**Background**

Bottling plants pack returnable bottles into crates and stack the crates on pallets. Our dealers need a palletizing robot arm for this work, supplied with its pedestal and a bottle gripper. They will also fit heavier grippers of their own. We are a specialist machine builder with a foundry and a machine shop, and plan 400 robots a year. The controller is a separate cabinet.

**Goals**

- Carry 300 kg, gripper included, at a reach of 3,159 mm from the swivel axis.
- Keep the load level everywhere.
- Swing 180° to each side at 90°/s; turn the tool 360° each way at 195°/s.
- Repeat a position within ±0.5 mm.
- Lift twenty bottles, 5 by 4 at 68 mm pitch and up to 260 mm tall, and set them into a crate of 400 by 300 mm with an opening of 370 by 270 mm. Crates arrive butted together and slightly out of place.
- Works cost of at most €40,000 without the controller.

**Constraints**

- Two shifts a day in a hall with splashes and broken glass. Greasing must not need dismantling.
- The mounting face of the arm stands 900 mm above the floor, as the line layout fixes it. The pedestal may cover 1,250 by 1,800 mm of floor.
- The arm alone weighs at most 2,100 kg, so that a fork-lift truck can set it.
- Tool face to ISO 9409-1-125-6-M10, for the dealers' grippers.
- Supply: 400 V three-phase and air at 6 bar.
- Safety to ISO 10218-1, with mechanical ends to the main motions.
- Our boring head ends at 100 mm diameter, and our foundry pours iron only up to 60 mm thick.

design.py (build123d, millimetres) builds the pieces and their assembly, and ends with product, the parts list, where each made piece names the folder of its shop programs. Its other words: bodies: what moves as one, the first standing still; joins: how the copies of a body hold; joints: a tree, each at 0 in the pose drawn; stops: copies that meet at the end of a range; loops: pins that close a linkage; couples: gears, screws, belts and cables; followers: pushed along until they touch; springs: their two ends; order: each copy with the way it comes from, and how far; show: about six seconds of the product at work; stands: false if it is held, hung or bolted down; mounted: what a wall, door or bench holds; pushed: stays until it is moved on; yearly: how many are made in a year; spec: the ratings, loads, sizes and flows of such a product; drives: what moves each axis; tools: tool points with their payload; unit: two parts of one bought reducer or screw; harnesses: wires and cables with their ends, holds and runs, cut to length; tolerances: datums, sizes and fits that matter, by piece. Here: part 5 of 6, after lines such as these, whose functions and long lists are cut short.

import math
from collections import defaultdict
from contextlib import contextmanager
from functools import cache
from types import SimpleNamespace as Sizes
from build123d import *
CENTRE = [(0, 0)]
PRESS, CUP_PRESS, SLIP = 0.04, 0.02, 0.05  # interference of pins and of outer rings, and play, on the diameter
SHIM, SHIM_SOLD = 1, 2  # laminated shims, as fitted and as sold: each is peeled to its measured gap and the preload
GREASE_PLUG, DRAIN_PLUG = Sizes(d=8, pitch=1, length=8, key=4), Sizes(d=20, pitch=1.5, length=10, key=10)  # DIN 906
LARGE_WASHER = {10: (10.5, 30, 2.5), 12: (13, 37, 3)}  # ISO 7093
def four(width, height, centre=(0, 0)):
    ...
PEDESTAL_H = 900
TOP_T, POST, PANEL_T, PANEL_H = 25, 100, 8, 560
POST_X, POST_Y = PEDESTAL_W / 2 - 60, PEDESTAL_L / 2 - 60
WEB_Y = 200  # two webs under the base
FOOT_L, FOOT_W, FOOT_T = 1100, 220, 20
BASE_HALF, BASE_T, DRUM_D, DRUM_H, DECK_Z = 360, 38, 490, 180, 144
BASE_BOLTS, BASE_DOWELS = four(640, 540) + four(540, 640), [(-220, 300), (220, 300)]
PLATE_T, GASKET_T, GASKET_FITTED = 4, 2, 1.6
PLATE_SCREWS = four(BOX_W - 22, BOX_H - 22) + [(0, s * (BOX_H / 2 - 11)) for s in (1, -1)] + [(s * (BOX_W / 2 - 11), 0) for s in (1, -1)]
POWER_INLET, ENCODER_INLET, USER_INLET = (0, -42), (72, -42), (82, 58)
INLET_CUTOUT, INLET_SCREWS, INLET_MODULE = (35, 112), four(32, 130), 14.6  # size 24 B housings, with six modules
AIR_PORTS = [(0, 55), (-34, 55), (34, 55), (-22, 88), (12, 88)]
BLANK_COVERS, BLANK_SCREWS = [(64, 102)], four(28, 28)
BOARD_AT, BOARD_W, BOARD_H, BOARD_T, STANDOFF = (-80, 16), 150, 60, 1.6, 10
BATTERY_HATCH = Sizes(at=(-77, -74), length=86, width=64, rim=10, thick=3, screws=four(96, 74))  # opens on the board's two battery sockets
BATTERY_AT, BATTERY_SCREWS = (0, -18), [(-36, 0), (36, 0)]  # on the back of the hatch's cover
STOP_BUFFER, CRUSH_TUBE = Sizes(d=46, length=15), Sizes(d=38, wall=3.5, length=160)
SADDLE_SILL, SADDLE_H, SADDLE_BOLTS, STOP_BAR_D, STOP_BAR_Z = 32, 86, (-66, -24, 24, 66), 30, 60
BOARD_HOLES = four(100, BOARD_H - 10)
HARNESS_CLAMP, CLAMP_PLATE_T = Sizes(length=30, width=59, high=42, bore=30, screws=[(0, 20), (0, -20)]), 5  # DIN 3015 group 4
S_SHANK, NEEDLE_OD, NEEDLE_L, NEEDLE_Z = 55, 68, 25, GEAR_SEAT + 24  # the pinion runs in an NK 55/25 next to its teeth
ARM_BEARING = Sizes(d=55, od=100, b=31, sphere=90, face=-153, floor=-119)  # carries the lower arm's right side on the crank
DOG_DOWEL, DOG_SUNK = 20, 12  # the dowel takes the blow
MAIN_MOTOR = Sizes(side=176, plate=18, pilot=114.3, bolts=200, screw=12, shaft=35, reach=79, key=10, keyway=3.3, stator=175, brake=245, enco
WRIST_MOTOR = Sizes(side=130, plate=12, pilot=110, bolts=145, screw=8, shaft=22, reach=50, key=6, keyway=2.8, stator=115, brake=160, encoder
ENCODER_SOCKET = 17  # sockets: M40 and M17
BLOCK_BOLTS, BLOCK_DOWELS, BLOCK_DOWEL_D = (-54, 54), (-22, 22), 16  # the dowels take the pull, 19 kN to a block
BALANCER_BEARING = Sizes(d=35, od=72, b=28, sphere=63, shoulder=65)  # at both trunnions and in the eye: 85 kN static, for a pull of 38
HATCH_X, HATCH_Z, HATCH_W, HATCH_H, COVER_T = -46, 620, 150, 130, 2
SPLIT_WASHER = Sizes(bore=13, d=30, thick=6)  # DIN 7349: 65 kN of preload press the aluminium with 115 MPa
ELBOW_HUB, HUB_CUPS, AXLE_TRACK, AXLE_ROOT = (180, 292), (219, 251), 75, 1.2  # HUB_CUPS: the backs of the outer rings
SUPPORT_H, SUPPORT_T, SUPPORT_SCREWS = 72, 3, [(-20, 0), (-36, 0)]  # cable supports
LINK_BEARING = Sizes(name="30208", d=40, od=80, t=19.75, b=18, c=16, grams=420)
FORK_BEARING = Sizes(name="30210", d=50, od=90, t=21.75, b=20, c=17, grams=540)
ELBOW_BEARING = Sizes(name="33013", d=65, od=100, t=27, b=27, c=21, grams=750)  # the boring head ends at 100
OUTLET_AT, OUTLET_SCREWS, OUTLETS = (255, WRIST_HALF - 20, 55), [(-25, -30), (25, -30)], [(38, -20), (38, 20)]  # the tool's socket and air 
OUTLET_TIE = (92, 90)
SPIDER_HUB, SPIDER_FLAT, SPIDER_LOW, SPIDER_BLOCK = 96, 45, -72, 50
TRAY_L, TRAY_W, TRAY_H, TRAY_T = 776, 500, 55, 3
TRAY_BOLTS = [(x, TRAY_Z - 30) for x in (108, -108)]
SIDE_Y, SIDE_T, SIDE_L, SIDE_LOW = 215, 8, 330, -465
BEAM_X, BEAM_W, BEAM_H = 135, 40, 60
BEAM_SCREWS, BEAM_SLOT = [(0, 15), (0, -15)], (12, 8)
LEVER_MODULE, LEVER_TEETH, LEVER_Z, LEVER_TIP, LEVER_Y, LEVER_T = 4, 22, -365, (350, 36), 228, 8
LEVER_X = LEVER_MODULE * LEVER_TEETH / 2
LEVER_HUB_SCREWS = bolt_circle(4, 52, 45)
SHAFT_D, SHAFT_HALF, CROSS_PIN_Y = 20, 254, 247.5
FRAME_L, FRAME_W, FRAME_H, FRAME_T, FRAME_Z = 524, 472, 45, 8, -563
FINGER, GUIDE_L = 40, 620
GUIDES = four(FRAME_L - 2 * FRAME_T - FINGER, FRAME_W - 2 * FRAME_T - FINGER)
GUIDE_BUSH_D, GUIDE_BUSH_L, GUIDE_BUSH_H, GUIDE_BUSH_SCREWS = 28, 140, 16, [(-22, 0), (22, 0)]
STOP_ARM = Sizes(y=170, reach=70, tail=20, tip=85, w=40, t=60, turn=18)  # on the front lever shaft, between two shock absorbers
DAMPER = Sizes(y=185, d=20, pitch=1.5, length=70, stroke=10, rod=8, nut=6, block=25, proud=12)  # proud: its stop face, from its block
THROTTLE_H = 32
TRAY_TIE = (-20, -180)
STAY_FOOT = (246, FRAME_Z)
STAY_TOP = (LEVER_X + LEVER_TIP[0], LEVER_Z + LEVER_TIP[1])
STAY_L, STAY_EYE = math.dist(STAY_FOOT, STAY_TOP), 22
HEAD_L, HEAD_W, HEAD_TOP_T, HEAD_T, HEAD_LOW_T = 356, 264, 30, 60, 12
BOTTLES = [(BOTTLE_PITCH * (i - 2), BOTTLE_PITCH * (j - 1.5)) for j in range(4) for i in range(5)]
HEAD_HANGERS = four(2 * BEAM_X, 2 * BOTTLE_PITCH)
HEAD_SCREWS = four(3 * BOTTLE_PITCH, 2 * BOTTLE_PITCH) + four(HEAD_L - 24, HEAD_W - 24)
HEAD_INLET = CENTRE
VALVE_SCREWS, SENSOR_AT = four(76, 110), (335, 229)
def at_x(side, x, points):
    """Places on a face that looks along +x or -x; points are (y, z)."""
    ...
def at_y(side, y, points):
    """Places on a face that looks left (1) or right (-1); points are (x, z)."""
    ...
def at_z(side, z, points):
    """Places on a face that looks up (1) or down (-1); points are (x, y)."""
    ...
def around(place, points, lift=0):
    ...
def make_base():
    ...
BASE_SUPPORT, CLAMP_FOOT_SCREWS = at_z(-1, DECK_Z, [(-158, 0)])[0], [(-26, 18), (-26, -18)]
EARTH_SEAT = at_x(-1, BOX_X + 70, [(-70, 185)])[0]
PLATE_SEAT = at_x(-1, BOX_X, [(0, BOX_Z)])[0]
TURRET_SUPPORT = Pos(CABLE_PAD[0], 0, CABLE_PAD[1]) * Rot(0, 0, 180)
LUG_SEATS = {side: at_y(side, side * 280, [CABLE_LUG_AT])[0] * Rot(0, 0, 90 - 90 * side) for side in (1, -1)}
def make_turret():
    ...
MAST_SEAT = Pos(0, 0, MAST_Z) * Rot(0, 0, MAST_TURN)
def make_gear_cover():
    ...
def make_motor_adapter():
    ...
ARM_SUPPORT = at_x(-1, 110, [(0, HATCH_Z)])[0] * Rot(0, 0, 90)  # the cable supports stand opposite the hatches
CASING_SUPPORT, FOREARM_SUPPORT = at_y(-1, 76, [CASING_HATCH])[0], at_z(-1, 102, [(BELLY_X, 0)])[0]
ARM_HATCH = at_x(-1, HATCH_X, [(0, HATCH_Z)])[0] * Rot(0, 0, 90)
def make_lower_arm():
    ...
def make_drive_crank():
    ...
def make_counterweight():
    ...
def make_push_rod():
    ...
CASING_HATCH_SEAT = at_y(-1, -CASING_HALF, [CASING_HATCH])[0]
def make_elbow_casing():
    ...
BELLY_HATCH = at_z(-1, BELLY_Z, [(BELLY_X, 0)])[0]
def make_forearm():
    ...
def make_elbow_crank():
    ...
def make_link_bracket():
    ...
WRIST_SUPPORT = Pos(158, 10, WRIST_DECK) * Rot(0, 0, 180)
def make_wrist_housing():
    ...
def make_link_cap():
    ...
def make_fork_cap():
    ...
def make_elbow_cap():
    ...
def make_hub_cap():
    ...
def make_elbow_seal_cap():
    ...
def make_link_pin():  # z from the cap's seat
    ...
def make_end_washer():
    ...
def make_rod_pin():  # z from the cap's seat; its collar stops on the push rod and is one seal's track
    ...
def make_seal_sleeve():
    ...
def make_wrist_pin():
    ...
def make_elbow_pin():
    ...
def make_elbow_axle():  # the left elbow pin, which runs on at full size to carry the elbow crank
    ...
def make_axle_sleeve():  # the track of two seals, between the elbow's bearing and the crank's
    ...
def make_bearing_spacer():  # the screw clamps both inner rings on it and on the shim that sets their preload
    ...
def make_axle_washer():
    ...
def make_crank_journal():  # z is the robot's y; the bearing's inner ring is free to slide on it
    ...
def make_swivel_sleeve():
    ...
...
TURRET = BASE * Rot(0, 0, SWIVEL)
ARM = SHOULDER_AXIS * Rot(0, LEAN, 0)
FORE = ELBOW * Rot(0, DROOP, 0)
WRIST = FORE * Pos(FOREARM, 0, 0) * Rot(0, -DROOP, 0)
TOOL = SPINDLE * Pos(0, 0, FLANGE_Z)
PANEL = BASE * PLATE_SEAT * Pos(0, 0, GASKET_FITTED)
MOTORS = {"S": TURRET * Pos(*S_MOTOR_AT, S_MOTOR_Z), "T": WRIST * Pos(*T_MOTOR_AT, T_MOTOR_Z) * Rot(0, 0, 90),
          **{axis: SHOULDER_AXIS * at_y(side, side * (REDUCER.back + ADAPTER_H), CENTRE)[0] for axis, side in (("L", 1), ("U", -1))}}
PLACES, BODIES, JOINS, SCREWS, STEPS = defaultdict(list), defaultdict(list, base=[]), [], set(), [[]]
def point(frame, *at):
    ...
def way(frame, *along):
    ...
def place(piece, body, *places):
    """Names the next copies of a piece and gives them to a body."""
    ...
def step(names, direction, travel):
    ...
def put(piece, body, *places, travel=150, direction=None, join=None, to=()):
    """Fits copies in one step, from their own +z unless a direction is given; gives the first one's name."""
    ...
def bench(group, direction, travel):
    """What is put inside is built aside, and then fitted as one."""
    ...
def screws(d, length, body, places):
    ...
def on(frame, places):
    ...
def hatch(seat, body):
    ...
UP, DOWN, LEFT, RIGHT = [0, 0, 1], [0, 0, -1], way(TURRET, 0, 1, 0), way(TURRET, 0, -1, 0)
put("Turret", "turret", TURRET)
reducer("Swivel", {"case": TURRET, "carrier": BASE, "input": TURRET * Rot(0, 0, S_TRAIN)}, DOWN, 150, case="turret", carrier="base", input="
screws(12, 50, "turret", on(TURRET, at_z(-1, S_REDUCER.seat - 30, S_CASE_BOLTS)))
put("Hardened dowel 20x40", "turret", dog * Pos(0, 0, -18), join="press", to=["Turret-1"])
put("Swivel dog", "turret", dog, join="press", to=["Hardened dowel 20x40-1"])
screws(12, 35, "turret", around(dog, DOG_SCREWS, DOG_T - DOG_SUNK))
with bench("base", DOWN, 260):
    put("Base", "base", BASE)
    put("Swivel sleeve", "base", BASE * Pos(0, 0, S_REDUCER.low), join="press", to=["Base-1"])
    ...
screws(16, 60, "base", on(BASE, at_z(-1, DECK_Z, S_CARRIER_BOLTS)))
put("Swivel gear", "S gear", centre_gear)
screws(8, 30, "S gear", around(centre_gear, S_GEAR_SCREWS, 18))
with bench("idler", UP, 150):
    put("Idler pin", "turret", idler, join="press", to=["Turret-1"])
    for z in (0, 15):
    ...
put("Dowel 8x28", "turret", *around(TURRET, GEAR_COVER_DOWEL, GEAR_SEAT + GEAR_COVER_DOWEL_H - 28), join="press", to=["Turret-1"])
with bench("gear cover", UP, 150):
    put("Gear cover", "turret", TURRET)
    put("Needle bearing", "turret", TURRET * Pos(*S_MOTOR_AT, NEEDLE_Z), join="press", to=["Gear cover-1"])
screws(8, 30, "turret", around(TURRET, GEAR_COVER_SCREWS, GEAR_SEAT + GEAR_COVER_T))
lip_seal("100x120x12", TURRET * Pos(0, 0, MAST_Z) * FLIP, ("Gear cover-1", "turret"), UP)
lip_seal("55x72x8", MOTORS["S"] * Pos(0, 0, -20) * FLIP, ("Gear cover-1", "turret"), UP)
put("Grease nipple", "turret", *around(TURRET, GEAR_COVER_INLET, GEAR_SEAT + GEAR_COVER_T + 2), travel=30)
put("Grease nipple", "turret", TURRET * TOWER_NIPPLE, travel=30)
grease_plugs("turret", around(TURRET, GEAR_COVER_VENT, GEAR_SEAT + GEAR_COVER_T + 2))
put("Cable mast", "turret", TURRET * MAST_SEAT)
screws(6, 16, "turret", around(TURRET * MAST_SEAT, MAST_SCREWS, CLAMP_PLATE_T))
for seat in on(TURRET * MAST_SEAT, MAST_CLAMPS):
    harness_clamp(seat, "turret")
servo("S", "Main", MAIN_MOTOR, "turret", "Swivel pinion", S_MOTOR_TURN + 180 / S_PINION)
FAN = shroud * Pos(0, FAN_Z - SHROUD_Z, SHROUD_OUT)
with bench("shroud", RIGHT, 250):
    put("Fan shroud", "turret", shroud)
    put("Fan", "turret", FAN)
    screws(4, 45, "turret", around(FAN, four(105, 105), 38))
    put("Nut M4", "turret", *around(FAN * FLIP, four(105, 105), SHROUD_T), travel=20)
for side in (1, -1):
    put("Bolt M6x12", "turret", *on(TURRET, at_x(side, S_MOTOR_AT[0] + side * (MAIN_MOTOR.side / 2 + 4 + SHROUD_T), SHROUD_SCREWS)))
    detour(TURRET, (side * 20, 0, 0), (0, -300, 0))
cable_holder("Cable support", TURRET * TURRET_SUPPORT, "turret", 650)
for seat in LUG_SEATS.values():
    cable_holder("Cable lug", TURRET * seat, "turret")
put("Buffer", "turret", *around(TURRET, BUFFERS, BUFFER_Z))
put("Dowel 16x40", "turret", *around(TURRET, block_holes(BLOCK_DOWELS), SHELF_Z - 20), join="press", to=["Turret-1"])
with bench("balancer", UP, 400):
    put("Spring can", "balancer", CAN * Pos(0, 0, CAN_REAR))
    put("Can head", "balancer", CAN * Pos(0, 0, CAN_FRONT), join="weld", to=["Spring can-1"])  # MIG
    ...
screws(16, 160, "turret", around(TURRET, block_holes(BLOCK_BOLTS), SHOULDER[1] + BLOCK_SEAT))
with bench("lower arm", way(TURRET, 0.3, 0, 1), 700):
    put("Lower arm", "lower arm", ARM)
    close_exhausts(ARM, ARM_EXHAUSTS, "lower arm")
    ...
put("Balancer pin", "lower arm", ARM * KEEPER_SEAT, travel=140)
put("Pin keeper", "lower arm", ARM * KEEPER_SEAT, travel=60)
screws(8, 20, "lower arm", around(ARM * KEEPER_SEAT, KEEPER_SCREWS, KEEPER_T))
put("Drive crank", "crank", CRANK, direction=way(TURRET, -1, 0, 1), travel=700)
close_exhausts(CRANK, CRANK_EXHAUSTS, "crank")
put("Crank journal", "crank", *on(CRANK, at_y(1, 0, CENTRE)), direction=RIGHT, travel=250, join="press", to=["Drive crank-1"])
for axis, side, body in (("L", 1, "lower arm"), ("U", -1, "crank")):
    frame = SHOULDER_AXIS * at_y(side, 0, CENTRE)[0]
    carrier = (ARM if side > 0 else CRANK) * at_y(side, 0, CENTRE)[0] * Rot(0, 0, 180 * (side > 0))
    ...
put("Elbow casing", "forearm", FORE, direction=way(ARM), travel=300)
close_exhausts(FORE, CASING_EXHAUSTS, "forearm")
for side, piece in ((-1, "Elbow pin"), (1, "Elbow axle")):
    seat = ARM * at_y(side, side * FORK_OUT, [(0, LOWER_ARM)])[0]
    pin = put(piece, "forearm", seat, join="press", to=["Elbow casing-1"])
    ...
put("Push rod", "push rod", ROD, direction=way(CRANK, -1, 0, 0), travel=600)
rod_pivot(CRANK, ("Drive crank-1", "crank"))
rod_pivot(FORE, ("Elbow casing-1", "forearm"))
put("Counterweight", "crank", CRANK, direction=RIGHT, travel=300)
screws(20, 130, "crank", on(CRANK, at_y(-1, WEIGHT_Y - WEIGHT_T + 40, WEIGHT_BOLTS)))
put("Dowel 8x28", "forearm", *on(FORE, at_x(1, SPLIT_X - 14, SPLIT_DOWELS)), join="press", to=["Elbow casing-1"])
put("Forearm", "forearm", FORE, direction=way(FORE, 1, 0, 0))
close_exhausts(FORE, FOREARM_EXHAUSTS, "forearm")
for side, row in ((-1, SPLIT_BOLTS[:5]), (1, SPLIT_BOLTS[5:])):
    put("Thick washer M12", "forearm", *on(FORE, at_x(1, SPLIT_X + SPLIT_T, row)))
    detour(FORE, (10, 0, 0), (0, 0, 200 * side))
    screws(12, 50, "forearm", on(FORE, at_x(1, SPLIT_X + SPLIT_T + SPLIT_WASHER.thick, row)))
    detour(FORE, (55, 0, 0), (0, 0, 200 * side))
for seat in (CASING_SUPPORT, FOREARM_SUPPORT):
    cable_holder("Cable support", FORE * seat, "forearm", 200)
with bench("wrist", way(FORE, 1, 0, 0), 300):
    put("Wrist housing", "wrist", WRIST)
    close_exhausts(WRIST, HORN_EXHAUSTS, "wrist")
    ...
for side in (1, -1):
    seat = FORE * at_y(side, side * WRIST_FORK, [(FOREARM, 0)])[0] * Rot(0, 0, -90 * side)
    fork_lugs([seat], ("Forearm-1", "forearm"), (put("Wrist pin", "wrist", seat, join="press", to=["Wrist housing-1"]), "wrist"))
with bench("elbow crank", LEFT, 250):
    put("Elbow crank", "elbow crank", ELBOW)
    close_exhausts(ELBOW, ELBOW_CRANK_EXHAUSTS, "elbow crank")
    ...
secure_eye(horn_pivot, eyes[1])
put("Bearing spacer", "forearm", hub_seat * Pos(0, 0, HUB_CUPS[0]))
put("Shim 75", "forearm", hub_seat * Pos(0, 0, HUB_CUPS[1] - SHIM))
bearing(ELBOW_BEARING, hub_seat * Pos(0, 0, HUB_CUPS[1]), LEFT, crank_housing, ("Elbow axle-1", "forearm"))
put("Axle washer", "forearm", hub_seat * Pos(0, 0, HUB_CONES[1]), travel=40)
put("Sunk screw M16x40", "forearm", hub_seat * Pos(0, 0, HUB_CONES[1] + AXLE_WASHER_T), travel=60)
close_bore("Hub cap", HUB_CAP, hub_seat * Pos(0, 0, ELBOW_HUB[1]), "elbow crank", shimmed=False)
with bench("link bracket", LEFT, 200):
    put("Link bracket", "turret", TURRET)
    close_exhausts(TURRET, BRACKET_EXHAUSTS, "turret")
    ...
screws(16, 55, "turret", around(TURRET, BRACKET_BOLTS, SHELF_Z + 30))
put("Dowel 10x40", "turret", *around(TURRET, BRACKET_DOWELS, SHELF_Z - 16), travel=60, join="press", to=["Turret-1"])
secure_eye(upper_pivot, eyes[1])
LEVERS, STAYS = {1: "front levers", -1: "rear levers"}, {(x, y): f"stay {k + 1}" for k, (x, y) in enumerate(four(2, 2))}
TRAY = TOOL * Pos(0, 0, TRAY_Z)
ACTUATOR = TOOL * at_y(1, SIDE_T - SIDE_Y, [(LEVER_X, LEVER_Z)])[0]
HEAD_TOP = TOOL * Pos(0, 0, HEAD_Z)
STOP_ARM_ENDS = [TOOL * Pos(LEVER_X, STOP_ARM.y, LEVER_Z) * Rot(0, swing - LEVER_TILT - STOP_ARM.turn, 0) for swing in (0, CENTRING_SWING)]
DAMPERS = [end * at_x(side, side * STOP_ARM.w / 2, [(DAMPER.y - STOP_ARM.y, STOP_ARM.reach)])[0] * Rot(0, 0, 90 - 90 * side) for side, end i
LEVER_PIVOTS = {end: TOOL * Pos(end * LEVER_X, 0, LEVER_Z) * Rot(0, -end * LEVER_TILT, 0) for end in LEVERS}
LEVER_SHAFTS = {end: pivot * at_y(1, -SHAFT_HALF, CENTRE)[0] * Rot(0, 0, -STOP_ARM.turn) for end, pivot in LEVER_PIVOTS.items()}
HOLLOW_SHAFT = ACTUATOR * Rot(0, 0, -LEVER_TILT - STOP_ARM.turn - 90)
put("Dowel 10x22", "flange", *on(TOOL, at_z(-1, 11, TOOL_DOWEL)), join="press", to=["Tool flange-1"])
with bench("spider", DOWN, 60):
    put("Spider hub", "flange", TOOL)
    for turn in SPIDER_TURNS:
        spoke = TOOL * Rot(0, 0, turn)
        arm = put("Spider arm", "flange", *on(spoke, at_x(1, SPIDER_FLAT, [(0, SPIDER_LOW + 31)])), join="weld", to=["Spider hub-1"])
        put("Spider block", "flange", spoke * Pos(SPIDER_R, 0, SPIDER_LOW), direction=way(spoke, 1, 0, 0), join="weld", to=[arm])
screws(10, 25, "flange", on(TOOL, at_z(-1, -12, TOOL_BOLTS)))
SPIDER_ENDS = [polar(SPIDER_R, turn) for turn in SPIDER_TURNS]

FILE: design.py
with bench("gripper", DOWN, 400):
    put("Tray", "flange", TRAY)
    put("Hanger", "flange", *around(TRAY, SPIDER_ENDS))
    screws(10, 20, "flange", on(TRAY, at_z(-1, -TRAY_T, SPIDER_ENDS)))
    put("Guide bush", "flange", *around(TRAY, GUIDES))
    screws(5, 16, "flange", [hole for guide in on(TRAY, at_z(-1, -TRAY_T, GUIDES)) for hole in around(guide, GUIDE_BUSH_SCREWS)])
    put("Valve block", "flange", TRAY)
    put("Sensor", "flange", TRAY * Pos(*SENSOR_AT))
    screws(6, 12, "flange", on(TRAY, at_z(-1, -TRAY_T, VALVE_SCREWS + [(SENSOR_AT[0] + x, SENSOR_AT[1]) for x in (-12, 12)])))
    with bench("carrier", DOWN, 100):
        put("Head top", "flange", HEAD_TOP * Pos(0, 0, -HEAD_TOP_T))
        put("Bottle stop", "flange", *around(HEAD_TOP, BOTTLES, 66))
        put("Nut M8", "flange", *around(HEAD_TOP, BOTTLES))
        put("Air fitting", "flange", *around(HEAD_TOP, HEAD_INLET))
        put("Hanger", "flange", *around(HEAD_TOP, HEAD_HANGERS))
        screws(10, 35, "flange", on(HEAD_TOP, at_z(-1, 13 - HEAD_TOP_T, HEAD_HANGERS)))
        block = HEAD_TOP * Pos(0, 0, -HEAD_TOP_T - HEAD_T)
        with bench("head block", DOWN, 150):
            put("Head block", "flange", block)
            put("Bottle cuff", "flange", *around(block, BOTTLES), join="press", to=["Head block-1"])
            put("O-ring 10x2", "flange", *around(block, HEAD_INLET, HEAD_T - 0.75))
        screws(8, 50, "flange", around(HEAD_TOP, HEAD_SCREWS))
        put("Head mouth", "flange", block * FLIP)
        put("Sunk screw M8x30", "flange", *around(block * FLIP, HEAD_SCREWS, HEAD_LOW_T))
        put("Head beam", "flange", *on(TOOL, at_y(1, SIDE_T - SIDE_Y, [(s * BEAM_X, SIDE_LOW + BEAM_H / 2) for s in (1, -1)])), direction=UP)
        screws(10, 75, "flange", around(TOOL, HEAD_HANGERS, SIDE_LOW + BEAM_H))
        for side in (-1, 1):
            outside = TOOL * at_y(side, side * SIDE_Y, [(0, LEVER_Z)])[0]
            with bench(f"side plate {len(PLACES['Side plate']) + 1}", way(outside), 200):
                side_plate = put("Side plate", "flange", *on(TOOL, at_y(-1, side * (SIDE_Y - SIDE_T / 2) + SIDE_T / 2, [(0, LEVER_Z)])))
                put("Tray spacer", "flange", *on(TOOL, at_y(side, side * SIDE_Y, TRAY_BOLTS)), join="weld", to=[side_plate])
                for damper, out in zip(DAMPERS if side > 0 else (), (0, DAMPER.stroke)):
                    middle = damper * Pos(0, 0, DAMPER.proud + DAMPER.block / 2)
                    put("Damper block", "flange", *on(middle, at_x(-1, DAMPER_OFF, CENTRE)), join="weld", to=[side_plate])
                    plunger = f"plunger {len(PLACES['Damper block'])}"
                    step(place("Damper body", "flange", damper) + place("Damper plunger", plunger, damper * Pos(0, 0, -out)), way(damper), 60)
                    for face in (middle, middle * FLIP):
                        put("Damper nut", "flange", face * Pos(0, 0, DAMPER.block / 2), travel=40)
                put("Glide bush", "flange", *around(outside, [(LEVER_X, 0), (-LEVER_X, 0)]), join="press", to=[side_plate])
                if side < 0:
                    step(place("Actuator body", "flange", ACTUATOR) + place("Actuator shaft", LEVERS[1], HOLLOW_SHAFT), way(ACTUATOR), 60)
                    screws(8, 25, "flange", around(ACTUATOR * FLIP, ACTUATOR_SCREWS, SIDE_T))
                    put("Throttle valve", "flange", *around(ACTUATOR, ACTUATOR_PORTS, ACTUATOR_L), travel=30)
            screws(8, 25, "flange", around(outside, [(s * BEAM_X, SIDE_LOW + BEAM_H / 2 + z - LEVER_Z) for s in (1, -1) for _, z in BEAM_SCREWS]))
            if side < 0:  # keys don't pass a glide bush, so the front shaft goes into the actuator before the second side plate is on
                with bench("front shaft", way(ACTUATOR), 560):
                    shaft = put("Lever shaft", LEVERS[1], LEVER_SHAFTS[1])
                    put("Parallel key 6x6x63", LEVERS[1], *on(LEVER_SHAFTS[1], KEY_SEATS), travel=20, join="press", to=[shaft])
                    put("Stop arm", LEVERS[1], STOP_ARM_ENDS[0] * Pos(0, 0, STOP_ARM.tip) * FLIP, direction=way(ACTUATOR))
                    put("Set screw M6x8", LEVERS[1], *on(STOP_ARM_ENDS[0], at_z(-1, -SET_SCREW_R, CENTRE)), travel=20)
        put("Lever shaft", LEVERS[-1], LEVER_SHAFTS[-1], travel=560)
        for k, (end, body) in enumerate(LEVERS.items(), 1):
            pivot = LEVER_PIVOTS[end]
            for side in (1, -1):
                with bench(f"lever {len(PLACES['Geared lever']) + 1}", way(TOOL, 0, side, 0), 60):
                    put("Geared lever", body, pivot * at_y(-1, side * (LEVER_Y + LEVER_T / 2) + LEVER_T / 2, CENTRE)[0] * Rot(0, 0, 90 - end * 90))
                    seat = pivot * at_y(side, side * (LEVER_Y + LEVER_T), CENTRE)[0]
                    put("Lever hub", body, seat)
                    screws(5, 12, body, around(seat, LEVER_HUB_SCREWS, 5))
            put("Spring pin 6x40", body, *around(pivot, [(0, y) for y in (CROSS_PIN_Y, -CROSS_PIN_Y)], -20), join="press", to=[f"Lever shaft-{k}"])
        put("Set screw M6x8", LEVERS[1], HOLLOW_SHAFT * ACTUATOR_SET_SCREW * Pos(0, 0, SET_SCREW_R), travel=20)
    for side in (1, -1):
        put("Large washer M12", "flange", *on(TOOL, at_y(side, side * TRAY_W / 2, TRAY_BOLTS)))
        put("Bolt M12x25", "flange", *on(TOOL, at_y(side, side * (TRAY_W / 2 + LARGE_WASHER[12][2]), TRAY_BOLTS)))
    with bench("centring frame", DOWN, 850):
        put("Frame side", "centring frame", *[TOOL * at_y(s, s * (FRAME_W / 2 - FRAME_T), [(0, FRAME_Z)])[0] for s in (1, -1)])
        for s in (1, -1):
            put("Frame end", "centring frame", *on(TOOL, at_x(s, s * (FRAME_L / 2 - FRAME_T), [(0, FRAME_Z)])), join="weld", to=["Frame side-1", "Frame side-2"])
        for k, turn in enumerate((180, 0), 1):
            put("Crate guide", "centring frame", TOOL * Rot(0, 0, turn) * Pos(FRAME_T - FRAME_L / 2, 0, FRAME_Z + 18), join="weld", to=[f"Frame end-{k}"])
        for x, y in GUIDES:
            top = TOOL * Pos(x, y, FRAME_Z + FRAME_H / 2 - 6) * Rot(0, 0, 180 * (x < 0))
            finger = put("Crate finger", "centring frame", top * FLIP, join="weld", to=[f"Frame side-{1 + (y < 0)}", f"Frame end-{1 + (x < 0)}"])
            rod = put("Guide rod", "centring frame", top * Pos(0, 0, -25), join="weld", to=[finger])
            put("Tube cap", "centring frame", top * Pos(0, 0, GUIDE_L - 25), travel=30, join="press", to=[rod])
    for (end, side), body in STAYS.items():
        ends = on(TOOL, at_y(side, side * FRAME_W / 2, [(end * x, z) for x, z in (STAY_FOOT, STAY_TOP)]))
        foot, top = (Vector(point(e, 0, 0, 6)) for e in ends)
        with bench(body, way(ends[0]), 60):
            rod = put("Stay rod", body, Plane(foot, z_dir=top - foot).location * Pos(0, 0, STAY_EYE / 2))
            put("Stay eye", body, *ends, join="weld", to=[rod])
        put("Shoulder screw", "centring frame", ends[0])
        put("Shoulder screw", LEVERS[end], ends[1])
put("Large washer M10", "flange", *around(TOOL, SPIDER_ENDS, SPIDER_LOW + 66), travel=40)
screws(10, 90, "flange", around(TOOL, SPIDER_ENDS, SPIDER_LOW + 66 + LARGE_WASHER[10][2]))

# ---------------------------------------------------------------- motor plugs; the harness is laid, then the covers and the connector plate go on
screws(5, 8, "base", [BASE * EARTH_SEAT * Pos(0, 0, 1)])  # the earth lead's ring lies under its head
PLUGS = {}
for axis, turns in (("S", (0, 0)), ("L", (-90, -90)), ("U", (-90, -90)), ("T", (0, 0))):
    m, body = (WRIST_MOTOR, "wrist") if axis == "T" else (MAIN_MOTOR, "turret")
    for use, socket, d, turn in zip(("power", "encoder"), on(MOTORS[axis], socket_places(m)), (m.socket, ENCODER_SOCKET), turns):
        at = socket * Rot(0, 0, turn if d > 20 or axis in "ST" else 180 * (axis == "U"))
        PLUGS[f"{axis} {use}"] = (put("Large plug" if d > 20 else "Small plug", body, at, travel=20), at * Pos(PLUG_REACH[d], 0, PLUG_OUT[d]))
HATCHES = [(ARM * ARM_HATCH, "lower arm"), (FORE * CASING_HATCH_SEAT, "forearm"), (FORE * BELLY_HATCH, "forearm")]
for seat, body in HATCHES:
    hatch(seat, body)
BOARD = PANEL * Pos(*BOARD_AT, -STANDOFF) * Rot(0, 0, 90) * FLIP
BATTERY_COVER = PANEL * Pos(*BATTERY_HATCH.at, PLATE_T + GASKET_FITTED)
BATTERY = BATTERY_COVER * Pos(*BATTERY_AT) * Rot(0, 0, 180) * FLIP
put("Plate gasket", "base", BASE * PLATE_SEAT)
with bench("connector plate", way(PANEL), 100):
    put("Connector plate", "base", PANEL)
    for piece, centre in (("Power inlet", POWER_INLET), ("Encoder inlet", ENCODER_INLET)):
        put(piece, "base", PANEL * Pos(*centre, PLATE_T))
        screws(4, 8, "base", around(PANEL * Pos(*centre), INLET_SCREWS, PLATE_T + 4))
    put("User inlet", "base", PANEL * Pos(*USER_INLET, PLATE_T))
    put("Air bulkhead", "base", *around(PANEL, AIR_PORTS, PLATE_T))
    put("Pipe plug", "base", *around(PANEL, AIR_PORTS[1:], PLATE_T))
    put("Blank cover", "base", *around(PANEL, BLANK_COVERS, PLATE_T))
    screws(4, 6, "base", [hole for cover in around(PANEL, BLANK_COVERS, PLATE_T) for hole in around(cover, BLANK_SCREWS, COVER_T)])
    put("Panel nut", "base", *on(PANEL, at_z(-1, 0, AIR_PORTS + [USER_INLET])))
    put("Standoff", "base", *around(BOARD, BOARD_HOLES, -STANDOFF))
    put("Encoder board", "base", BOARD)
    screws(3, 6, "base", around(BOARD, BOARD_HOLES, BOARD_T))
    put("Battery gasket", "base", PANEL * Pos(*BATTERY_HATCH.at, PLATE_T))
    put("Battery cover", "base", BATTERY_COVER)
    screws(4, 8, "base", around(BATTERY_COVER, BATTERY_HATCH.screws, BATTERY_HATCH.thick))
    put("Battery", "base", BATTERY)
    screws(3, 6, "base", around(BATTERY, BATTERY_SCREWS, 3))
screws(6, 16, "base", around(PANEL, PLATE_SCREWS, PLATE_T))

# ---------------------------------------------------------------- pedestal, MIG welded
with bench("pedestal", DOWN, 100):
    put("Pedestal foot", "base", *around(BASE, [(0, POST_Y), (0, -POST_Y)], -PEDESTAL_H))
    for k, corner in enumerate(four(2 * POST_X, 2 * POST_Y)):
        put("Pedestal post", "base", BASE * Pos(*corner, FOOT_T - PEDESTAL_H) * Rot(0, 0, 180 * (corner[0] > 0)), join="weld", to=[f"Pedestal foot-{k // 2 + 1}"])
    for side, ends, sides in ((1, (1, 2), (1, 4)), (-1, (3, 4), (2, 3))):
        middle = [(0, -TOP_T - PANEL_H / 2)]
        put("Pedestal end", "base", *on(BASE, at_y(side, side * POST_Y, middle)), join="weld", to=[f"Pedestal post-{k}" for k in ends])
        put("Pedestal side", "base", *on(BASE, at_x(side, side * (POST_X + PANEL_OUT), middle)), join="weld", to=[f"Pedestal post-{k}" for k in sides])
    for side in (1, -1):
        put("Pedestal web", "base", *on(BASE, at_y(side, side * WEB_Y, [(0, -TOP_T - PANEL_H / 4)])), direction=UP, travel=320, join="weld", to=["Pedestal side-1", "Pedestal side-2"])
    put("Pedestal top", "base", BASE * Pos(0, 0, -TOP_T), join="weld", to=[name for name in BODIES["base"] if "Pedestal" in name and "foot" not in name])
put("Washer M20", "base", *around(BASE, BASE_BOLTS, BASE_T - 2), travel=40)
put("Bolt M20x60", "base", *around(BASE, BASE_BOLTS, BASE_T + 1), travel=90)

# ================================================================ wiring
# The controller stands in a cabinet of its own; its stop circuit cuts the amplifiers' supply and the 24 V that holds the brakes open.
# Rails, all from the cabinet:  400 V 3-phase from four fused amplifiers at the power inlet (S, L, U 21 A rated and 52 A for a second, T 5.4 and 14 A);
#   24 V for the four brakes (0.8 A each, switched one by one) and for the fan (0.25 A) at the power inlet;
#   5 V 0.6 A for the encoders at the encoder inlet, fused on the encoder board, with 3.6 V from the backup battery;  24 V 0.3 A for the gripper at the user inlet.
# Each motor: its own module of the power inlet -> its power plug; the brakes and the fan share module B. All wires beside the phases are rated 600 V.
# Each encoder: board J2 to J5 -> three twisted pairs -> its encoder plug; its data pair and its screen (FG) go on from J1 to the encoder inlet.
# Earth: power inlet -> each motor's frame, and -> its own screw in the base; the board's standoffs bond FG to the connector plate.
# The gripper's three coils and its frame sensor: user inlet -> user outlet on the wrist -> the gripper's own lead -> valve block.
# Air, 6 bar: first bulkhead -> bulkhead on the wrist -> valve block -> a throttle on each side of the actuator, and at 2 bar -> head galleries -> cuffs; the valves vent them.
# The other four ports are plugged, and their hoses left out
ENDS, HOLDS, RUNS, WIRES, CABLES = {}, {}, [], [], []


def wire_end(copy, by, frame, out=(0, 0, 1), row=(1, 0, 0), **more):
    return {"on": copy, "by": by, "at": point(frame), "out": way(frame, *out), "row": way(frame, *row), **more}


def tie(copy, frame, along=(1, 0, 0)):
    return {**({"tie": copy} if copy else {}), "at": point(frame), "along": way(frame, *along)}


def clamped(copy, seat):
    return {**tie(None, seat * Pos(0, 0, HARNESS_CLAMP.high / 2)), "by": copy}


def led(frame, *points):
    return [point(frame, *p) for p in points]


def hose(name, start, end, *via):
    return {"name": name, "ends": {"a": start, "b": end}, "runs": [["a", *via, "b"]], "cables": [{**AIR_HOSE, "from": "a", "to": "b"}]}


AIR_HOSE = {"kind": "PU hose 6x4", "d": 6}
USER_CABLE = {"kind": "6x0.25 robot cable 600 V, PUR, for torsion", "d": 5.2,
              "cores": [[net, str(pin), str(pin), colour, 0.3] for pin, (net, colour) in
                        enumerate((("TOOL_24V", "white"), ("TOOL_0V", "brown"), ("CUFFS_GRIP", "green"), ("CUFFS_VENT", "yellow"), ("CENTRING", "grey"), ("FRAME_UP", "pink")), 1)]}
INWARD, AHEAD, ACROSS = (0, 0, -1), (1, 0, 0), (0, 1, 0)
ENDS["power"] = wire_end("Power inlet-1", "spring", PANEL * Pos(*POWER_INLET, PLATE_T - 16), INWARD, amps=40, mm2=6,
                         pins={f"{module}{k}": point(PANEL * Pos(*POWER_INLET), *pin, PLATE_T - 16) for module, pins in POWER_MODULES.items() for k, pin in enumerate(pins, 1)})
ENDS["user"] = wire_end("User inlet-1", "solder", PANEL * Pos(*USER_INLET, PLATE_T - 22), INWARD, pitch=3)
ENDS["air"] = wire_end("Air bulkhead-2", "fitting", PANEL * Pos(*AIR_PORTS[0], PLATE_T - 24), INWARD)
ENDS["earth"] = wire_end("Screw M5x8-1", "ring M5", BASE * EARTH_SEAT, (0, -1, 0), (0, 0, 1))
ENDS["fan"] = wire_end("Fan-1", "lead", FAN * Pos(60, 30, 12), AHEAD, ACROSS)
ENDS["user outlet"] = wire_end("User outlet-1", "solder", OUTLET * Pos(*OUTLETS[0], SUPPORT_T / 2 - 14), INWARD, pitch=2)
ENDS["air outlet"] = wire_end("Air bulkhead-1", "fitting", OUTLET * Pos(*OUTLETS[1], SUPPORT_T / 2 - 24), INWARD)
SUPPORTS = {"shoulder": TURRET * TURRET_SUPPORT, "arm": ARM * ARM_SUPPORT, "casing": FORE * CASING_SUPPORT, "forearm": FORE * FOREARM_SUPPORT, "wrist": WRIST * WRIST_SUPPORT}
TIE_AT = {"forearm": 10}  # near the middle of the belly hatch
HOLDS.update({
    "duct": tie(None, BASE * Pos(-330, 0, 75)),
    "base": clamped("Harness clamp-1", BASE * BASE_SUPPORT * BASE_CLAMP),
    "mast": clamped("Harness clamp-2", TURRET * MAST_SEAT * MAST_CLAMPS[0]),
    "branch": clamped("Harness clamp-3", TURRET * MAST_SEAT * MAST_CLAMPS[1]),
    "S fork": tie(None, TURRET * Pos(120, -420, 670), (-1, -0.3, 0.3)),
    **{name: tie(f"Cable support-{k}", seat * Pos(TIE_AT.get(name, 26), 0, SUPPORT_H + 8)) for k, (name, seat) in enumerate(SUPPORTS.items(), 1)},
})
RUNS += [
    {"via": ["power", 190, "duct"], "cover": "ties"}, ["user", 265, *led(BASE, (-470, -75, 150), (-430, -50, 100)), "duct"], ["air", 255, *led(BASE, (-468, -25, 165), (-440, -30, 110)), "duct"],
    ["earth", 225, *led(BASE, (-462, -62, 125), (-420, -35, 85)), "duct"],
    {"via": ["duct", 210, "base"], "cover": "ties"},
    {"via": ["base", 765, *led(BASE, (-40, 0, 90), (0, 0, 180), (0, 0, 370), (0, 5, 600)), "mast"], "cover": "sleeve"},  # a wide insulating sheath, in which each wire twists by itself
    {"via": ["mast", 320, *led(TURRET, (4, 18, 765), (8, 58, 792), (6, 100, 755), (0, 95, 670)), "branch"], "cover": "sleeve"},
    {"via": ["branch", 365, *led(TURRET, (10, 85, 535), (65, 60, 515), (140, 10, 585)), "shoulder"], "cover": "braid"},
    {"via": ["shoulder", 1190, *led(TURRET, (335, 0, 660), (345, 0, 740)), *led(ARM, (40, 0, 0), (45, 0, 300)), "arm"], "cover": "braid"},
    {"via": ["arm", 880, *led(ARM, (30, 0, 1000), (0, 0, 1150)), *led(FORE, (10, 0, 30), (90, -10, 95)), "casing"], "cover": "braid"},
    {"via": ["casing", 745, *led(FORE, (500, -10, 85)), "forearm"], "cover": "braid"},
    {"via": ["forearm", 655, *led(FORE, (1200, 5, 5), (1350, 10, 0)), *led(WRIST, (40, 10, -25)), "wrist"], "cover": "braid"},
    ["wrist", 165, *led(WRIST, (205, 45, -20)), "user outlet"], ["wrist", 195, *led(WRIST, (235, 45, -25)), "air outlet"],
    {"via": ["wrist", 375, *led(WRIST, (230, 32, -45), (330, 40, -10), (352, 20, 45)), "T power"], "cover": "braid"},
    ["wrist", 380, *led(WRIST, (230, 28, -20), (325, 40, 30), (350, 15, 90)), "T encoder"],
    {"via": ["U lug", 165, *led(TURRET, (180, -370, 640)), "S fork"], "cover": "conduit 16"},
    {"via": ["S fork", 160, "S power"], "cover": "sleeve"}, ["S fork", 205, "S encoder"], {"via": ["S fork", 165, "fan"], "cover": "sleeve"},
]
for axis, side, length in (("L", 1, 485), ("U", -1, 580)):
    HOLDS[f"{axis} lug"] = tie(f"Cable lug-{1 + (side < 0)}", TURRET * LUG_SEATS[side] * Pos(12 - 1.5 * side, 0, 22), (0, 0, 1))
    HOLDS[f"{axis} fork"] = tie(None, TURRET * Pos(215, side * 385, 665), (0.5, side, 0.4))
    RUNS += [{"via": ["branch", length, *led(TURRET, (12, 88, 530), (70, 55 + side * 45, 515), (135, side * 115, 595), (185, side * 180, 645)), f"{axis} lug"], "cover": "braid"},
             {"via": [f"{axis} lug", 90, f"{axis} fork"], "cover": "conduit 16"},
             {"via": [f"{axis} fork", 150, f"{axis} power"], "cover": "sleeve"}, [f"{axis} fork", 285, f"{axis} encoder"]]
for k, axis in enumerate("SLUT"):
    size, amps = ("1.5", 5.4) if axis == "T" else ("6", 21)
    for use, part in (("power", "brake"), ("encoder", "encoder")):
        plug, mouth = PLUGS[f"{axis} {use}"]
        motor = f"Wrist motor {part}-1" if axis == "T" else f"Main motor {part}-{k + 1}"
        ENDS[f"{axis} {use}"] = wire_end(motor, "M40 8" if "Large" in plug else "M17 9", mouth, AHEAD, ACROSS, drawn=plug, fitted_in_place=True, keyed="coded inserts")
    cores = [(f"{axis}_{phase}", f"{size} mm2 flex 600 V {colour}", amps) for phase, colour in zip("UVW", ("red", "white", "black"))]
    cores += [("PE", f"{size} mm2 flex 600 V green-yellow", 0), (f"{axis}_BRAKE", "0.5 mm2 flex 600 V brown", 0.8), (f"{axis}_BRAKE_0V", "0.5 mm2 flex 600 V blue", 0.8)]
    for pin, (net, kind, load) in enumerate(cores, 1):
        WIRES.append([net, f"power.{axis}{pin}" if pin < 5 else f"power.B{2 * k + pin - 4}", f"{axis} power.{pin}", kind, load])
    ENDS[f"{axis} board"] = {"board": "Encoder board-1", "ref": f"J{k + 2}", "keyed": "marked with the axis"}
    RUNS.append([f"{axis} board", 220 + 15 * k, *led(BASE, (-462, 88 - 8 * k, 112 + 14 * k), (-425, 70 - 8 * k, 95)), "duct"])
    nets = zip(("+5V", "GND", f"{axis}_A", f"{axis}_B", "BAT", "GND", "FG"), ("red", "black", "blue", "white", "orange", "grey", "green"), (0.15, 0.15, 0, 0, 0, 0, 0))
    CABLES.append({"kind": "7x0.14 screened robot cable 600 V: three twisted pairs and the screen's drain wire", "d": 5, "from": f"{axis} board", "to": f"{axis} encoder",
                   "cores": [[net, str(pin), str(pin), colour, load] for pin, (net, colour, load) in enumerate(nets, 1)]})
WIRES += [["FAN_24V", "power.B9", "fan.1", "0.5 mm2 flex 600 V red", 0.25], ["FAN_0V", "power.B10", "fan.2", "0.5 mm2 flex 600 V black", 0.25]]
WIRES.append(["PE", "power.PE1", "earth.1", "6 mm2 flex 600 V green-yellow"])
CABLES += [{**USER_CABLE, "from": "user", "to": "user outlet"}, {**AIR_HOSE, "from": "air", "to": "air outlet"}]
VALVE_OUTLETS = [wire_end("Valve block-1", "fitting", at) for at in on(TRAY, at_x(1, 60, VALVE_PORTS))]

THROTTLES = [wire_end(f"Throttle valve-{k}", "fitting", at) for k, at in enumerate(around(ACTUATOR, ACTUATOR_PORTS, ACTUATOR_L + THROTTLE_H), 1)]
ENCODER_LINES = ["+5V_IN", "GND", *(f"{axis}_{line}" for axis in "SLUT" for line in "AB"), "FG"]
HARNESSES = [
    {"name": "Arm", "after": PLUGS["T encoder"][0], "ends": ENDS, "holds": HOLDS, "runs": RUNS, "wires": WIRES, "cables": CABLES},
    {"name": "Encoder inlet", "after": "Battery-1",
     "ends": {"board": {"board": "Encoder board-1", "ref": "J1"}, "inlet": wire_end("Encoder inlet-1", "spring", PANEL * Pos(*ENCODER_INLET, PLATE_T - 16), INWARD, ACROSS, pitch=4)},
     "runs": [{"via": ["board", 225, *led(PANEL, (-35, 32, -52), (40, 28, -45)), "inlet"], "cover": "twisted"}],
     "wires": [[net, f"board.{pin}", f"inlet.{pin}", f"AWG24 {colour}", 0.6 * (pin < 3)] for pin, (net, colour) in enumerate(zip(ENCODER_LINES, ["red", "black"] + ["blue", "white"] * 4 + ["green"]), 1)]},
    {"name": "Battery", "after": "Battery-1",
     "ends": {"board": {"board": "Encoder board-1", "ref": "J6"}, "cell": wire_end("Battery-1", "lead", BATTERY * Pos(-30, 0, 14), (-1, 0, 0), ACROSS)},
     "runs": [["board", 170, *led(PANEL, (-76, -72, -30), (-62, -85, -56), (-34, -92, -30)), "cell"]], "wires": [["CELL1", "board.1", "cell.1", "AWG26 red", 0.01], ["GND", "board.2", "cell.2", "AWG26 black", 0.01]]},
    {"name": "Gripper lead",  # a wear part: it hangs down the T axis and goes on in a loop round the valve block
     "ends": {"outlet": wire_end("User outlet-1", "M12 8", OUTLET * Pos(*OUTLETS[0], SUPPORT_T / 2 + 16)), "air": wire_end("Hose fitting-1", "fitting", OUTLET * Pos(*OUTLETS[1], SUPPORT_T / 2 + 28)),
              "valves": wire_end("Valve block-1", "M12 8", TRAY * Pos(-46, -35, 30), (-1, 0, 0), ACROSS), "valve air": wire_end("Valve block-1", "fitting", TRAY * Pos(-46, 0, 30), (-1, 0, 0), ACROSS)},
     "holds": {"wrist": tie("Outlet bracket-1", OUTLET * Pos(OUTLET_TIE[0] + 7, 0, OUTLET_TIE[1]), INWARD), "tray": tie("Tray-1", TRAY * Pos(*TRAY_TIE, 6), (-1, 0, 0))},
     "runs": [["outlet", 190, *led(WRIST, (240, 35, 205)), "wrist"], ["air", 210, *led(WRIST, (275, 62, 160), (265, 30, 200)), "wrist"],
              ["wrist", 1100, *led(TOOL, (0, 0, 190), (0, 0, -60), (10, 55, -120), (85, 85, -135), (145, 10, -160), (130, -110, -200), (55, -175, -238)), "tray"],
              ["tray", 310, *led(TRAY, (-140, -140, 20), (-160, -65, 30)), "valves"], ["tray", 410, *led(TRAY, (-150, -140, 25), (-170, -40, 50)), "valve air"]],
     "cables": [{**USER_CABLE, "from": "outlet", "to": "valves"}, {**AIR_HOSE, "from": "air", "to": "valve air"}]},
    {"name": "Frame sensor",
     "ends": {"a": wire_end("Sensor-1", "lead", TRAY * Pos(SENSOR_AT[0] - 30, SENSOR_AT[1], 22), (-1, 0, 0), ACROSS), "b": wire_end("Valve block-1", "M8 3", TRAY * Pos(0, 24, 95), ACROSS)},
     "holds": {"mount": {**tie(None, TRAY * Pos(150, 226, 2), (-1, 0, 0)), "by": "glue", "on": "Tray-1"}},
     "runs": [{"via": ["a", 165, *led(TRAY, (234, 232, 23)), "mount", 290, *led(TRAY, (30, 165, 70)), "b"], "cover": "yellow sleeve"}],
     "wires": [["TOOL_24V", "a.1", "b.1", "0.25 mm2 brown", 0.02], ["TOOL_0V", "a.2", "b.2", "0.25 mm2 blue", 0.02], ["FRAME_UP", "a.3", "b.3", "0.25 mm2 black", 0.02]]},
    hose("Lower the frame", VALVE_OUTLETS[0], THROTTLES[0], 210, *led(TRAY, (110, -30, -10), (90, -35, -70))),
    hose("Raise the frame", VALVE_OUTLETS[1], THROTTLES[1], 270, *led(TRAY, (110, 0, -10), (90, -15, -115))),
    hose("Bottle cuffs", VALVE_OUTLETS[2], wire_end("Air fitting-1", "fitting", *around(HEAD_TOP, HEAD_INLET, 22)), 465, *led(TRAY, (110, 40, -10), (85, 35, -170), (40, 5, -280))),
]


def copies(piece, shape):
    return [at * shape for at in PLACES[piece]]


if __name__ == "__main__":
    assembly = Compound(children=[
        *copies("Turret", make_turret()),  # Turret
        *copies("Swivel reducer case", make_swivel_case()),  # Swivel reducer case
        *copies("Swivel reducer carrier", make_swivel_carrier()),  # Swivel reducer carrier
        *copies("Swivel reducer input", make_swivel_input()),  # Swivel reducer input
        *copies("Screw M12x50", make_cap_screw(12, 50)),  # Screw M12x50
        *copies("Swivel dog", make_swivel_dog()),  # Swivel dog
        *copies("Hardened dowel 20x40", make_dowel(DOG_DOWEL + CUP_PRESS, 40)),  # Hardened dowel 20x40
        *copies("Base", make_base()),  # Base
        *copies("Swivel sleeve", make_swivel_sleeve()),  # Swivel sleeve
        *copies("Sleeve liner", make_sleeve_liner()),  # Sleeve liner
        *copies("Drain plug", make_taper_plug(DRAIN_PLUG)),  # Drain plug
        *copies("Clamp bracket", make_clamp_bracket()),  # Clamp bracket
        *copies("Harness clamp", make_harness_clamp()),  # Harness clamp
        *copies("Screw M6x50", make_cap_screw(6, 50)),  # Screw M6x50
        *copies("Stop saddle", make_stop_saddle()),  # Stop saddle
        *copies("Screw M16x40", make_cap_screw(16, 40)),  # Screw M16x40
        *copies("Stop slider", make_stop_slider()),  # Stop slider
        *copies("Crush tube", make_crush_tube()),  # Crush tube
        *copies("Stop buffer", make_ring(STOP_BAR_D - 0.4, STOP_BUFFER.d, STOP_BUFFER.length)),  # Stop buffer
        *copies("Stop bar", make_stop_bar()),  # Stop bar
        *copies("Cable support", make_cable_support()),  # Cable support
        *copies("Screw M6x12", make_cap_screw(6, 12)),  # Screw M6x12
        *copies("Screw M16x60", make_cap_screw(16, 60)),  # Screw M16x60
        *copies("Swivel gear", make_swivel_gear()),  # Swivel gear
        *copies("Screw M8x30", make_cap_screw(8, 30)),  # Screw M8x30
        *copies("Idler pin", make_idler_pin()),  # Idler pin
        *copies("Bearing 6205 outer", make_ring(33.7, 52, 15)),  # Bearing 6205 outer
        *copies("Bearing 6205 inner", make_ring(25, 33.6, 15)),  # Bearing 6205 inner
        *copies("Idler gear", make_idler_gear()),  # Idler gear
        *copies("Dowel 8x28", make_dowel(8, 28)),  # Dowel 8x28
        *copies("Gear cover", make_gear_cover()),  # Gear cover
        *copies("Needle bearing", make_ring(S_SHANK + SLIP, NEEDLE_OD, NEEDLE_L)),  # Needle bearing
        *copies("Lip seal 55x72x8", make_lip_seal(55, 72, 8)),  # Lip seal 55x72x8
        *copies("Lip seal 100x120x12", make_lip_seal(100, 120, 12)),  # Lip seal 100x120x12
        *copies("Lip seal 50x72x8", make_lip_seal(50, 72, 8)),  # Lip seal 50x72x8
        *copies("Grease nipple", make_grease_nipple()),  # Grease nipple
        *copies("Grease plug", make_taper_plug(GREASE_PLUG)),  # Grease plug
        *copies("Cable mast", make_cable_mast()),  # Cable mast
        *copies("Main motor stator", make_motor_stator(MAIN_MOTOR)),  # Main motor stator
        *copies("Main motor brake", make_motor_brake(MAIN_MOTOR)),  # Main motor brake
        *copies("Main motor encoder", make_motor_encoder(MAIN_MOTOR)),  # Main motor encoder
        *copies("Main motor rotor", make_motor_rotor(MAIN_MOTOR)),  # Main motor rotor
        *copies("Swivel pinion", make_swivel_pinion()),  # Swivel pinion
        *copies("Screw M12x35", make_cap_screw(12, 35)),  # Screw M12x35
        *copies("Fan shroud", make_fan_shroud()),  # Fan shroud
        *copies("Fan", make_fan()),  # Fan
        *copies("Screw M4x45", make_cap_screw(4, 45)),  # Screw M4x45
        *copies("Nut M4", make_nut(4, 7, 3.2)),  # Nut M4
        *copies("Bolt M6x12", make_hex_bolt(6, 12)),  # Bolt M6x12
        *copies("Cable lug", make_cable_lug()),  # Cable lug
        *copies("Buffer", make_buffer()),  # Buffer
        *copies("Spring can", make_spring_can()),  # Spring can
        *copies("Can head", make_can_head()),  # Can head
        *copies("Trunnion", make_trunnion()),  # Trunnion
        *copies("Rod guide", make_rod_guide()),  # Rod guide
        *copies("Wiper", make_wiper()),  # Wiper
        *copies("Bronze bush", make_bronze_bush()),  # Bronze bush
        *copies("Balancer spring", make_balancer_spring()),  # Balancer spring
        *copies("Inner balancer spring", make_inner_balancer_spring()),  # Inner balancer spring
        *copies("Core balancer spring", make_core_balancer_spring()),  # Core balancer spring
        *copies("Pull rod", make_pull_rod()),  # Pull rod
        *copies("Spring plate", make_spring_plate()),  # Spring plate
        *copies("Screw M20x60", make_cap_screw(20, 60)),  # Screw M20x60
        *copies("Stud M20x70", make_stud(20, 70)),  # Stud M20x70
        *copies("Pull rod eye", make_pull_rod_eye()),  # Pull rod eye
        *copies("Balancer bearing outer", make_spherical_outer(BALANCER_BEARING)),  # Balancer bearing outer
        *copies("Balancer bearing inner", make_spherical_inner(BALANCER_BEARING)),  # Balancer bearing inner
        *copies("Circlip 72", make_circlip()),  # Circlip 72
        *copies("Can lid", make_can_lid()),  # Can lid
        *copies("Screw M16x20", make_cap_screw(16, 20)),  # Screw M16x20
        *copies("Screw M6x16", make_cap_screw(6, 16)),  # Screw M6x16
        *copies("Trunnion block", make_trunnion_block()),  # Trunnion block
        *copies("Dowel 16x40", make_dowel(BLOCK_DOWEL_D, 40)),  # Dowel 16x40
        *copies("Screw M16x160", make_cap_screw(16, 160)),  # Screw M16x160
        *copies("Lower arm", make_lower_arm()),  # Lower arm
        *copies("Crank stop", make_crank_stop()),  # Crank stop
        *copies("Screw M16x70", make_cap_screw(16, 70)),  # Screw M16x70
        *copies("Stop pad", make_stop_pad()),  # Stop pad
        *copies("End cap", make_end_cap()),  # End cap
        *copies("Arm bearing outer", make_spherical_outer(ARM_BEARING)),  # Arm bearing outer
        *copies("Arm bearing inner", make_spherical_inner(ARM_BEARING)),  # Arm bearing inner
        *copies("Balancer pin", make_balancer_pin()),  # Balancer pin
        *copies("Pin keeper", make_pin_keeper()),  # Pin keeper
        *copies("Drive crank", make_drive_crank()),  # Drive crank
        *copies("Crank journal", make_crank_journal()),  # Crank journal
        *copies("Shoulder reducer case", make_shoulder_case()),  # Shoulder reducer case
        *copies("Shoulder reducer carrier", make_shoulder_carrier()),  # Shoulder reducer carrier
        *copies("Screw M16x100", make_cap_screw(16, 100)),  # Screw M16x100
        *copies("O-ring 275x3", make_o_ring(274.7, 3)),  # O-ring 275x3
        *copies("Motor adapter", make_motor_adapter()),  # Motor adapter
        *copies("Screw M12x65", make_cap_screw(12, 65)),  # Screw M12x65
        *copies("Shoulder reducer input", make_shoulder_input()),  # Shoulder reducer input
        *copies("Elbow casing", make_elbow_casing()),  # Elbow casing
        *copies("Elbow pin", make_elbow_pin()),  # Elbow pin
        *copies("Lip seal 80x100x10", make_lip_seal(80, 100, 10)),  # Lip seal 80x100x10
        *copies("Cup 33013", make_bearing_cup(ELBOW_BEARING)),  # Cup 33013
        *copies("Cone 33013", make_bearing_cone(ELBOW_BEARING)),  # Cone 33013
        *copies("Shim 100", make_shim(100)),  # Shim 100
        *copies("Elbow cap", make_elbow_cap()),  # Elbow cap
        *copies("Screw M8x20", make_cap_screw(8, 20)),  # Screw M8x20
        *copies("Elbow axle", make_elbow_axle()),  # Elbow axle
        *copies("Elbow seal cap", make_elbow_seal_cap()),  # Elbow seal cap
        *copies("Axle sleeve", make_axle_sleeve()),  # Axle sleeve
        *copies("Lip seal 75x90x8", make_lip_seal(75, 90, 8)),  # Lip seal 75x90x8
        *copies("Lip seal 60x80x8", make_lip_seal(60, 80, 8)),  # Lip seal 60x80x8
        *copies("Push rod", make_push_rod()),  # Push rod
        *copies("Rod pin", make_rod_pin()),  # Rod pin
        *copies("Seal sleeve", make_seal_sleeve()),  # Seal sleeve
        *copies("Lip seal 70x90x10", make_lip_seal(70, 90, 10)),  # Lip seal 70x90x10
        *copies("Cup 30210", make_bearing_cup(FORK_BEARING)),  # Cup 30210
        *copies("Cone 30210", make_bearing_cone(FORK_BEARING)),  # Cone 30210
        *copies("Shim 90", make_shim(90)),  # Shim 90
        *copies("Fork cap", make_fork_cap()),  # Fork cap
        *copies("Counterweight", make_counterweight()),  # Counterweight
        *copies("Screw M20x130", make_cap_screw(20, 130)),  # Screw M20x130
        *copies("Forearm", make_forearm()),  # Forearm
        *copies("Thick washer M12", make_ring(SPLIT_WASHER.bore, SPLIT_WASHER.d, SPLIT_WASHER.thick)),  # Thick washer M12
        *copies("Wrist housing", make_wrist_housing()),  # Wrist housing
        *copies("Wrist reducer case", make_wrist_case()),  # Wrist reducer case
        *copies("Wrist reducer carrier", make_wrist_carrier()),  # Wrist reducer carrier
        *copies("Wrist reducer input", make_wrist_input()),  # Wrist reducer input
        *copies("Wrist gear", make_wrist_gear()),  # Wrist gear
        *copies("Screw M6x30", make_cap_screw(6, 30)),  # Screw M6x30
        *copies("Screw M8x80", make_cap_screw(8, 80)),  # Screw M8x80
        *copies("Tool flange", make_tool_flange()),  # Tool flange
        *copies("Wrist sleeve", make_wrist_sleeve()),  # Wrist sleeve
        *copies("Lip seal 65x85x8", make_lip_seal(65, 85, 8)),  # Lip seal 65x85x8
        *copies("Outlet bracket", make_outlet_bracket()),  # Outlet bracket
        *copies("User outlet", make_user_outlet()),  # User outlet
        *copies("Screw M10x35", make_cap_screw(10, 35)),  # Screw M10x35
        *copies("Wrist motor stator", make_motor_stator(WRIST_MOTOR)),  # Wrist motor stator
        *copies("Wrist motor brake", make_motor_brake(WRIST_MOTOR)),  # Wrist motor brake
        *copies("Wrist motor encoder", make_motor_encoder(WRIST_MOTOR)),  # Wrist motor encoder
        *copies("Wrist motor rotor", make_motor_rotor(WRIST_MOTOR)),  # Wrist motor rotor
        *copies("Wrist pinion", make_wrist_pinion()),  # Wrist pinion
        *copies("Lip seal 40x62x7", make_lip_seal(40, 62, 7)),  # Lip seal 40x62x7
        *copies("Link pin", make_link_pin()),  # Link pin
        *copies("Cup 30208", make_bearing_cup(LINK_BEARING)),  # Cup 30208
        *copies("Cone 30208", make_bearing_cone(LINK_BEARING)),  # Cone 30208
        *copies("Shim 80", make_shim(80)),  # Shim 80
        *copies("Link cap", make_link_cap()),  # Link cap
        *copies("Wrist pin", make_wrist_pin()),  # Wrist pin
        *copies("Elbow crank", make_elbow_crank()),  # Elbow crank
        *copies("Front link tube", make_front_link_tube()),  # Front link tube
        *copies("Link eye", make_link_eye()),  # Link eye
        *copies("End washer", make_end_washer()),  # End washer
        *copies("Sunk screw M10x30", make_sunk_screw(10, 30)),  # Sunk screw M10x30
        *copies("Bearing spacer", make_bearing_spacer()),  # Bearing spacer
        *copies("Shim 75", make_ring(ELBOW_BEARING.d + 0.2, AXLE_TRACK, SHIM)),  # Shim 75
        *copies("Lip seal 75x100x10", make_lip_seal(75, 100, 10)),  # Lip seal 75x100x10
        *copies("Axle washer", make_axle_washer()),  # Axle washer
        *copies("Sunk screw M16x40", make_sunk_screw(16, 40)),  # Sunk screw M16x40
        *copies("Hub cap", make_hub_cap()),  # Hub cap
        *copies("Link bracket", make_link_bracket()),  # Link bracket
        *copies("Rear link tube", make_rear_link_tube()),  # Rear link tube
        *copies("Screw M16x55", make_cap_screw(16, 55)),  # Screw M16x55
        *copies("Dowel 10x40", make_dowel(10, 40)),  # Dowel 10x40
        *copies("Dowel 10x22", make_dowel(10, 22)),  # Dowel 10x22
        *copies("Spider hub", make_spider_hub()),  # Spider hub
        *copies("Spider arm", make_spider_arm()),  # Spider arm
        *copies("Spider block", make_spider_block()),  # Spider block
        *copies("Screw M10x25", make_cap_screw(10, 25)),  # Screw M10x25
        *copies("Tray", make_tray()),  # Tray
        *copies("Hanger", make_hanger()),  # Hanger
        *copies("Screw M10x20", make_cap_screw(10, 20)),  # Screw M10x20
        *copies("Guide bush", make_guide_bush()),  # Guide bush
        *copies("Screw M5x16", make_cap_screw(5, 16)),  # Screw M5x16
        *copies("Valve block", make_valve_block()),  # Valve block
        *copies("Sensor", make_sensor()),  # Sensor
        *copies("Head top", make_head_top()),  # Head top
        *copies("Bottle stop", make_stud(8, 110)),  # Bottle stop
        *copies("Nut M8", make_nut(8, 13, 6.8)),  # Nut M8
        *copies("Air fitting", make_air_fitting()),  # Air fitting
        *copies("O-ring 10x2", make_o_ring(10, 2)),  # O-ring 10x2
        *copies("Head block", make_head_block()),  # Head block
        *copies("Screw M8x50", make_cap_screw(8, 50)),  # Screw M8x50
        *copies("Bottle cuff", make_bottle_cuff()),  # Bottle cuff
        *copies("Head mouth", make_head_mouth()),  # Head mouth
        *copies("Sunk screw M8x30", make_sunk_screw(8, 30)),  # Sunk screw M8x30
        *copies("Head beam", make_head_beam()),  # Head beam
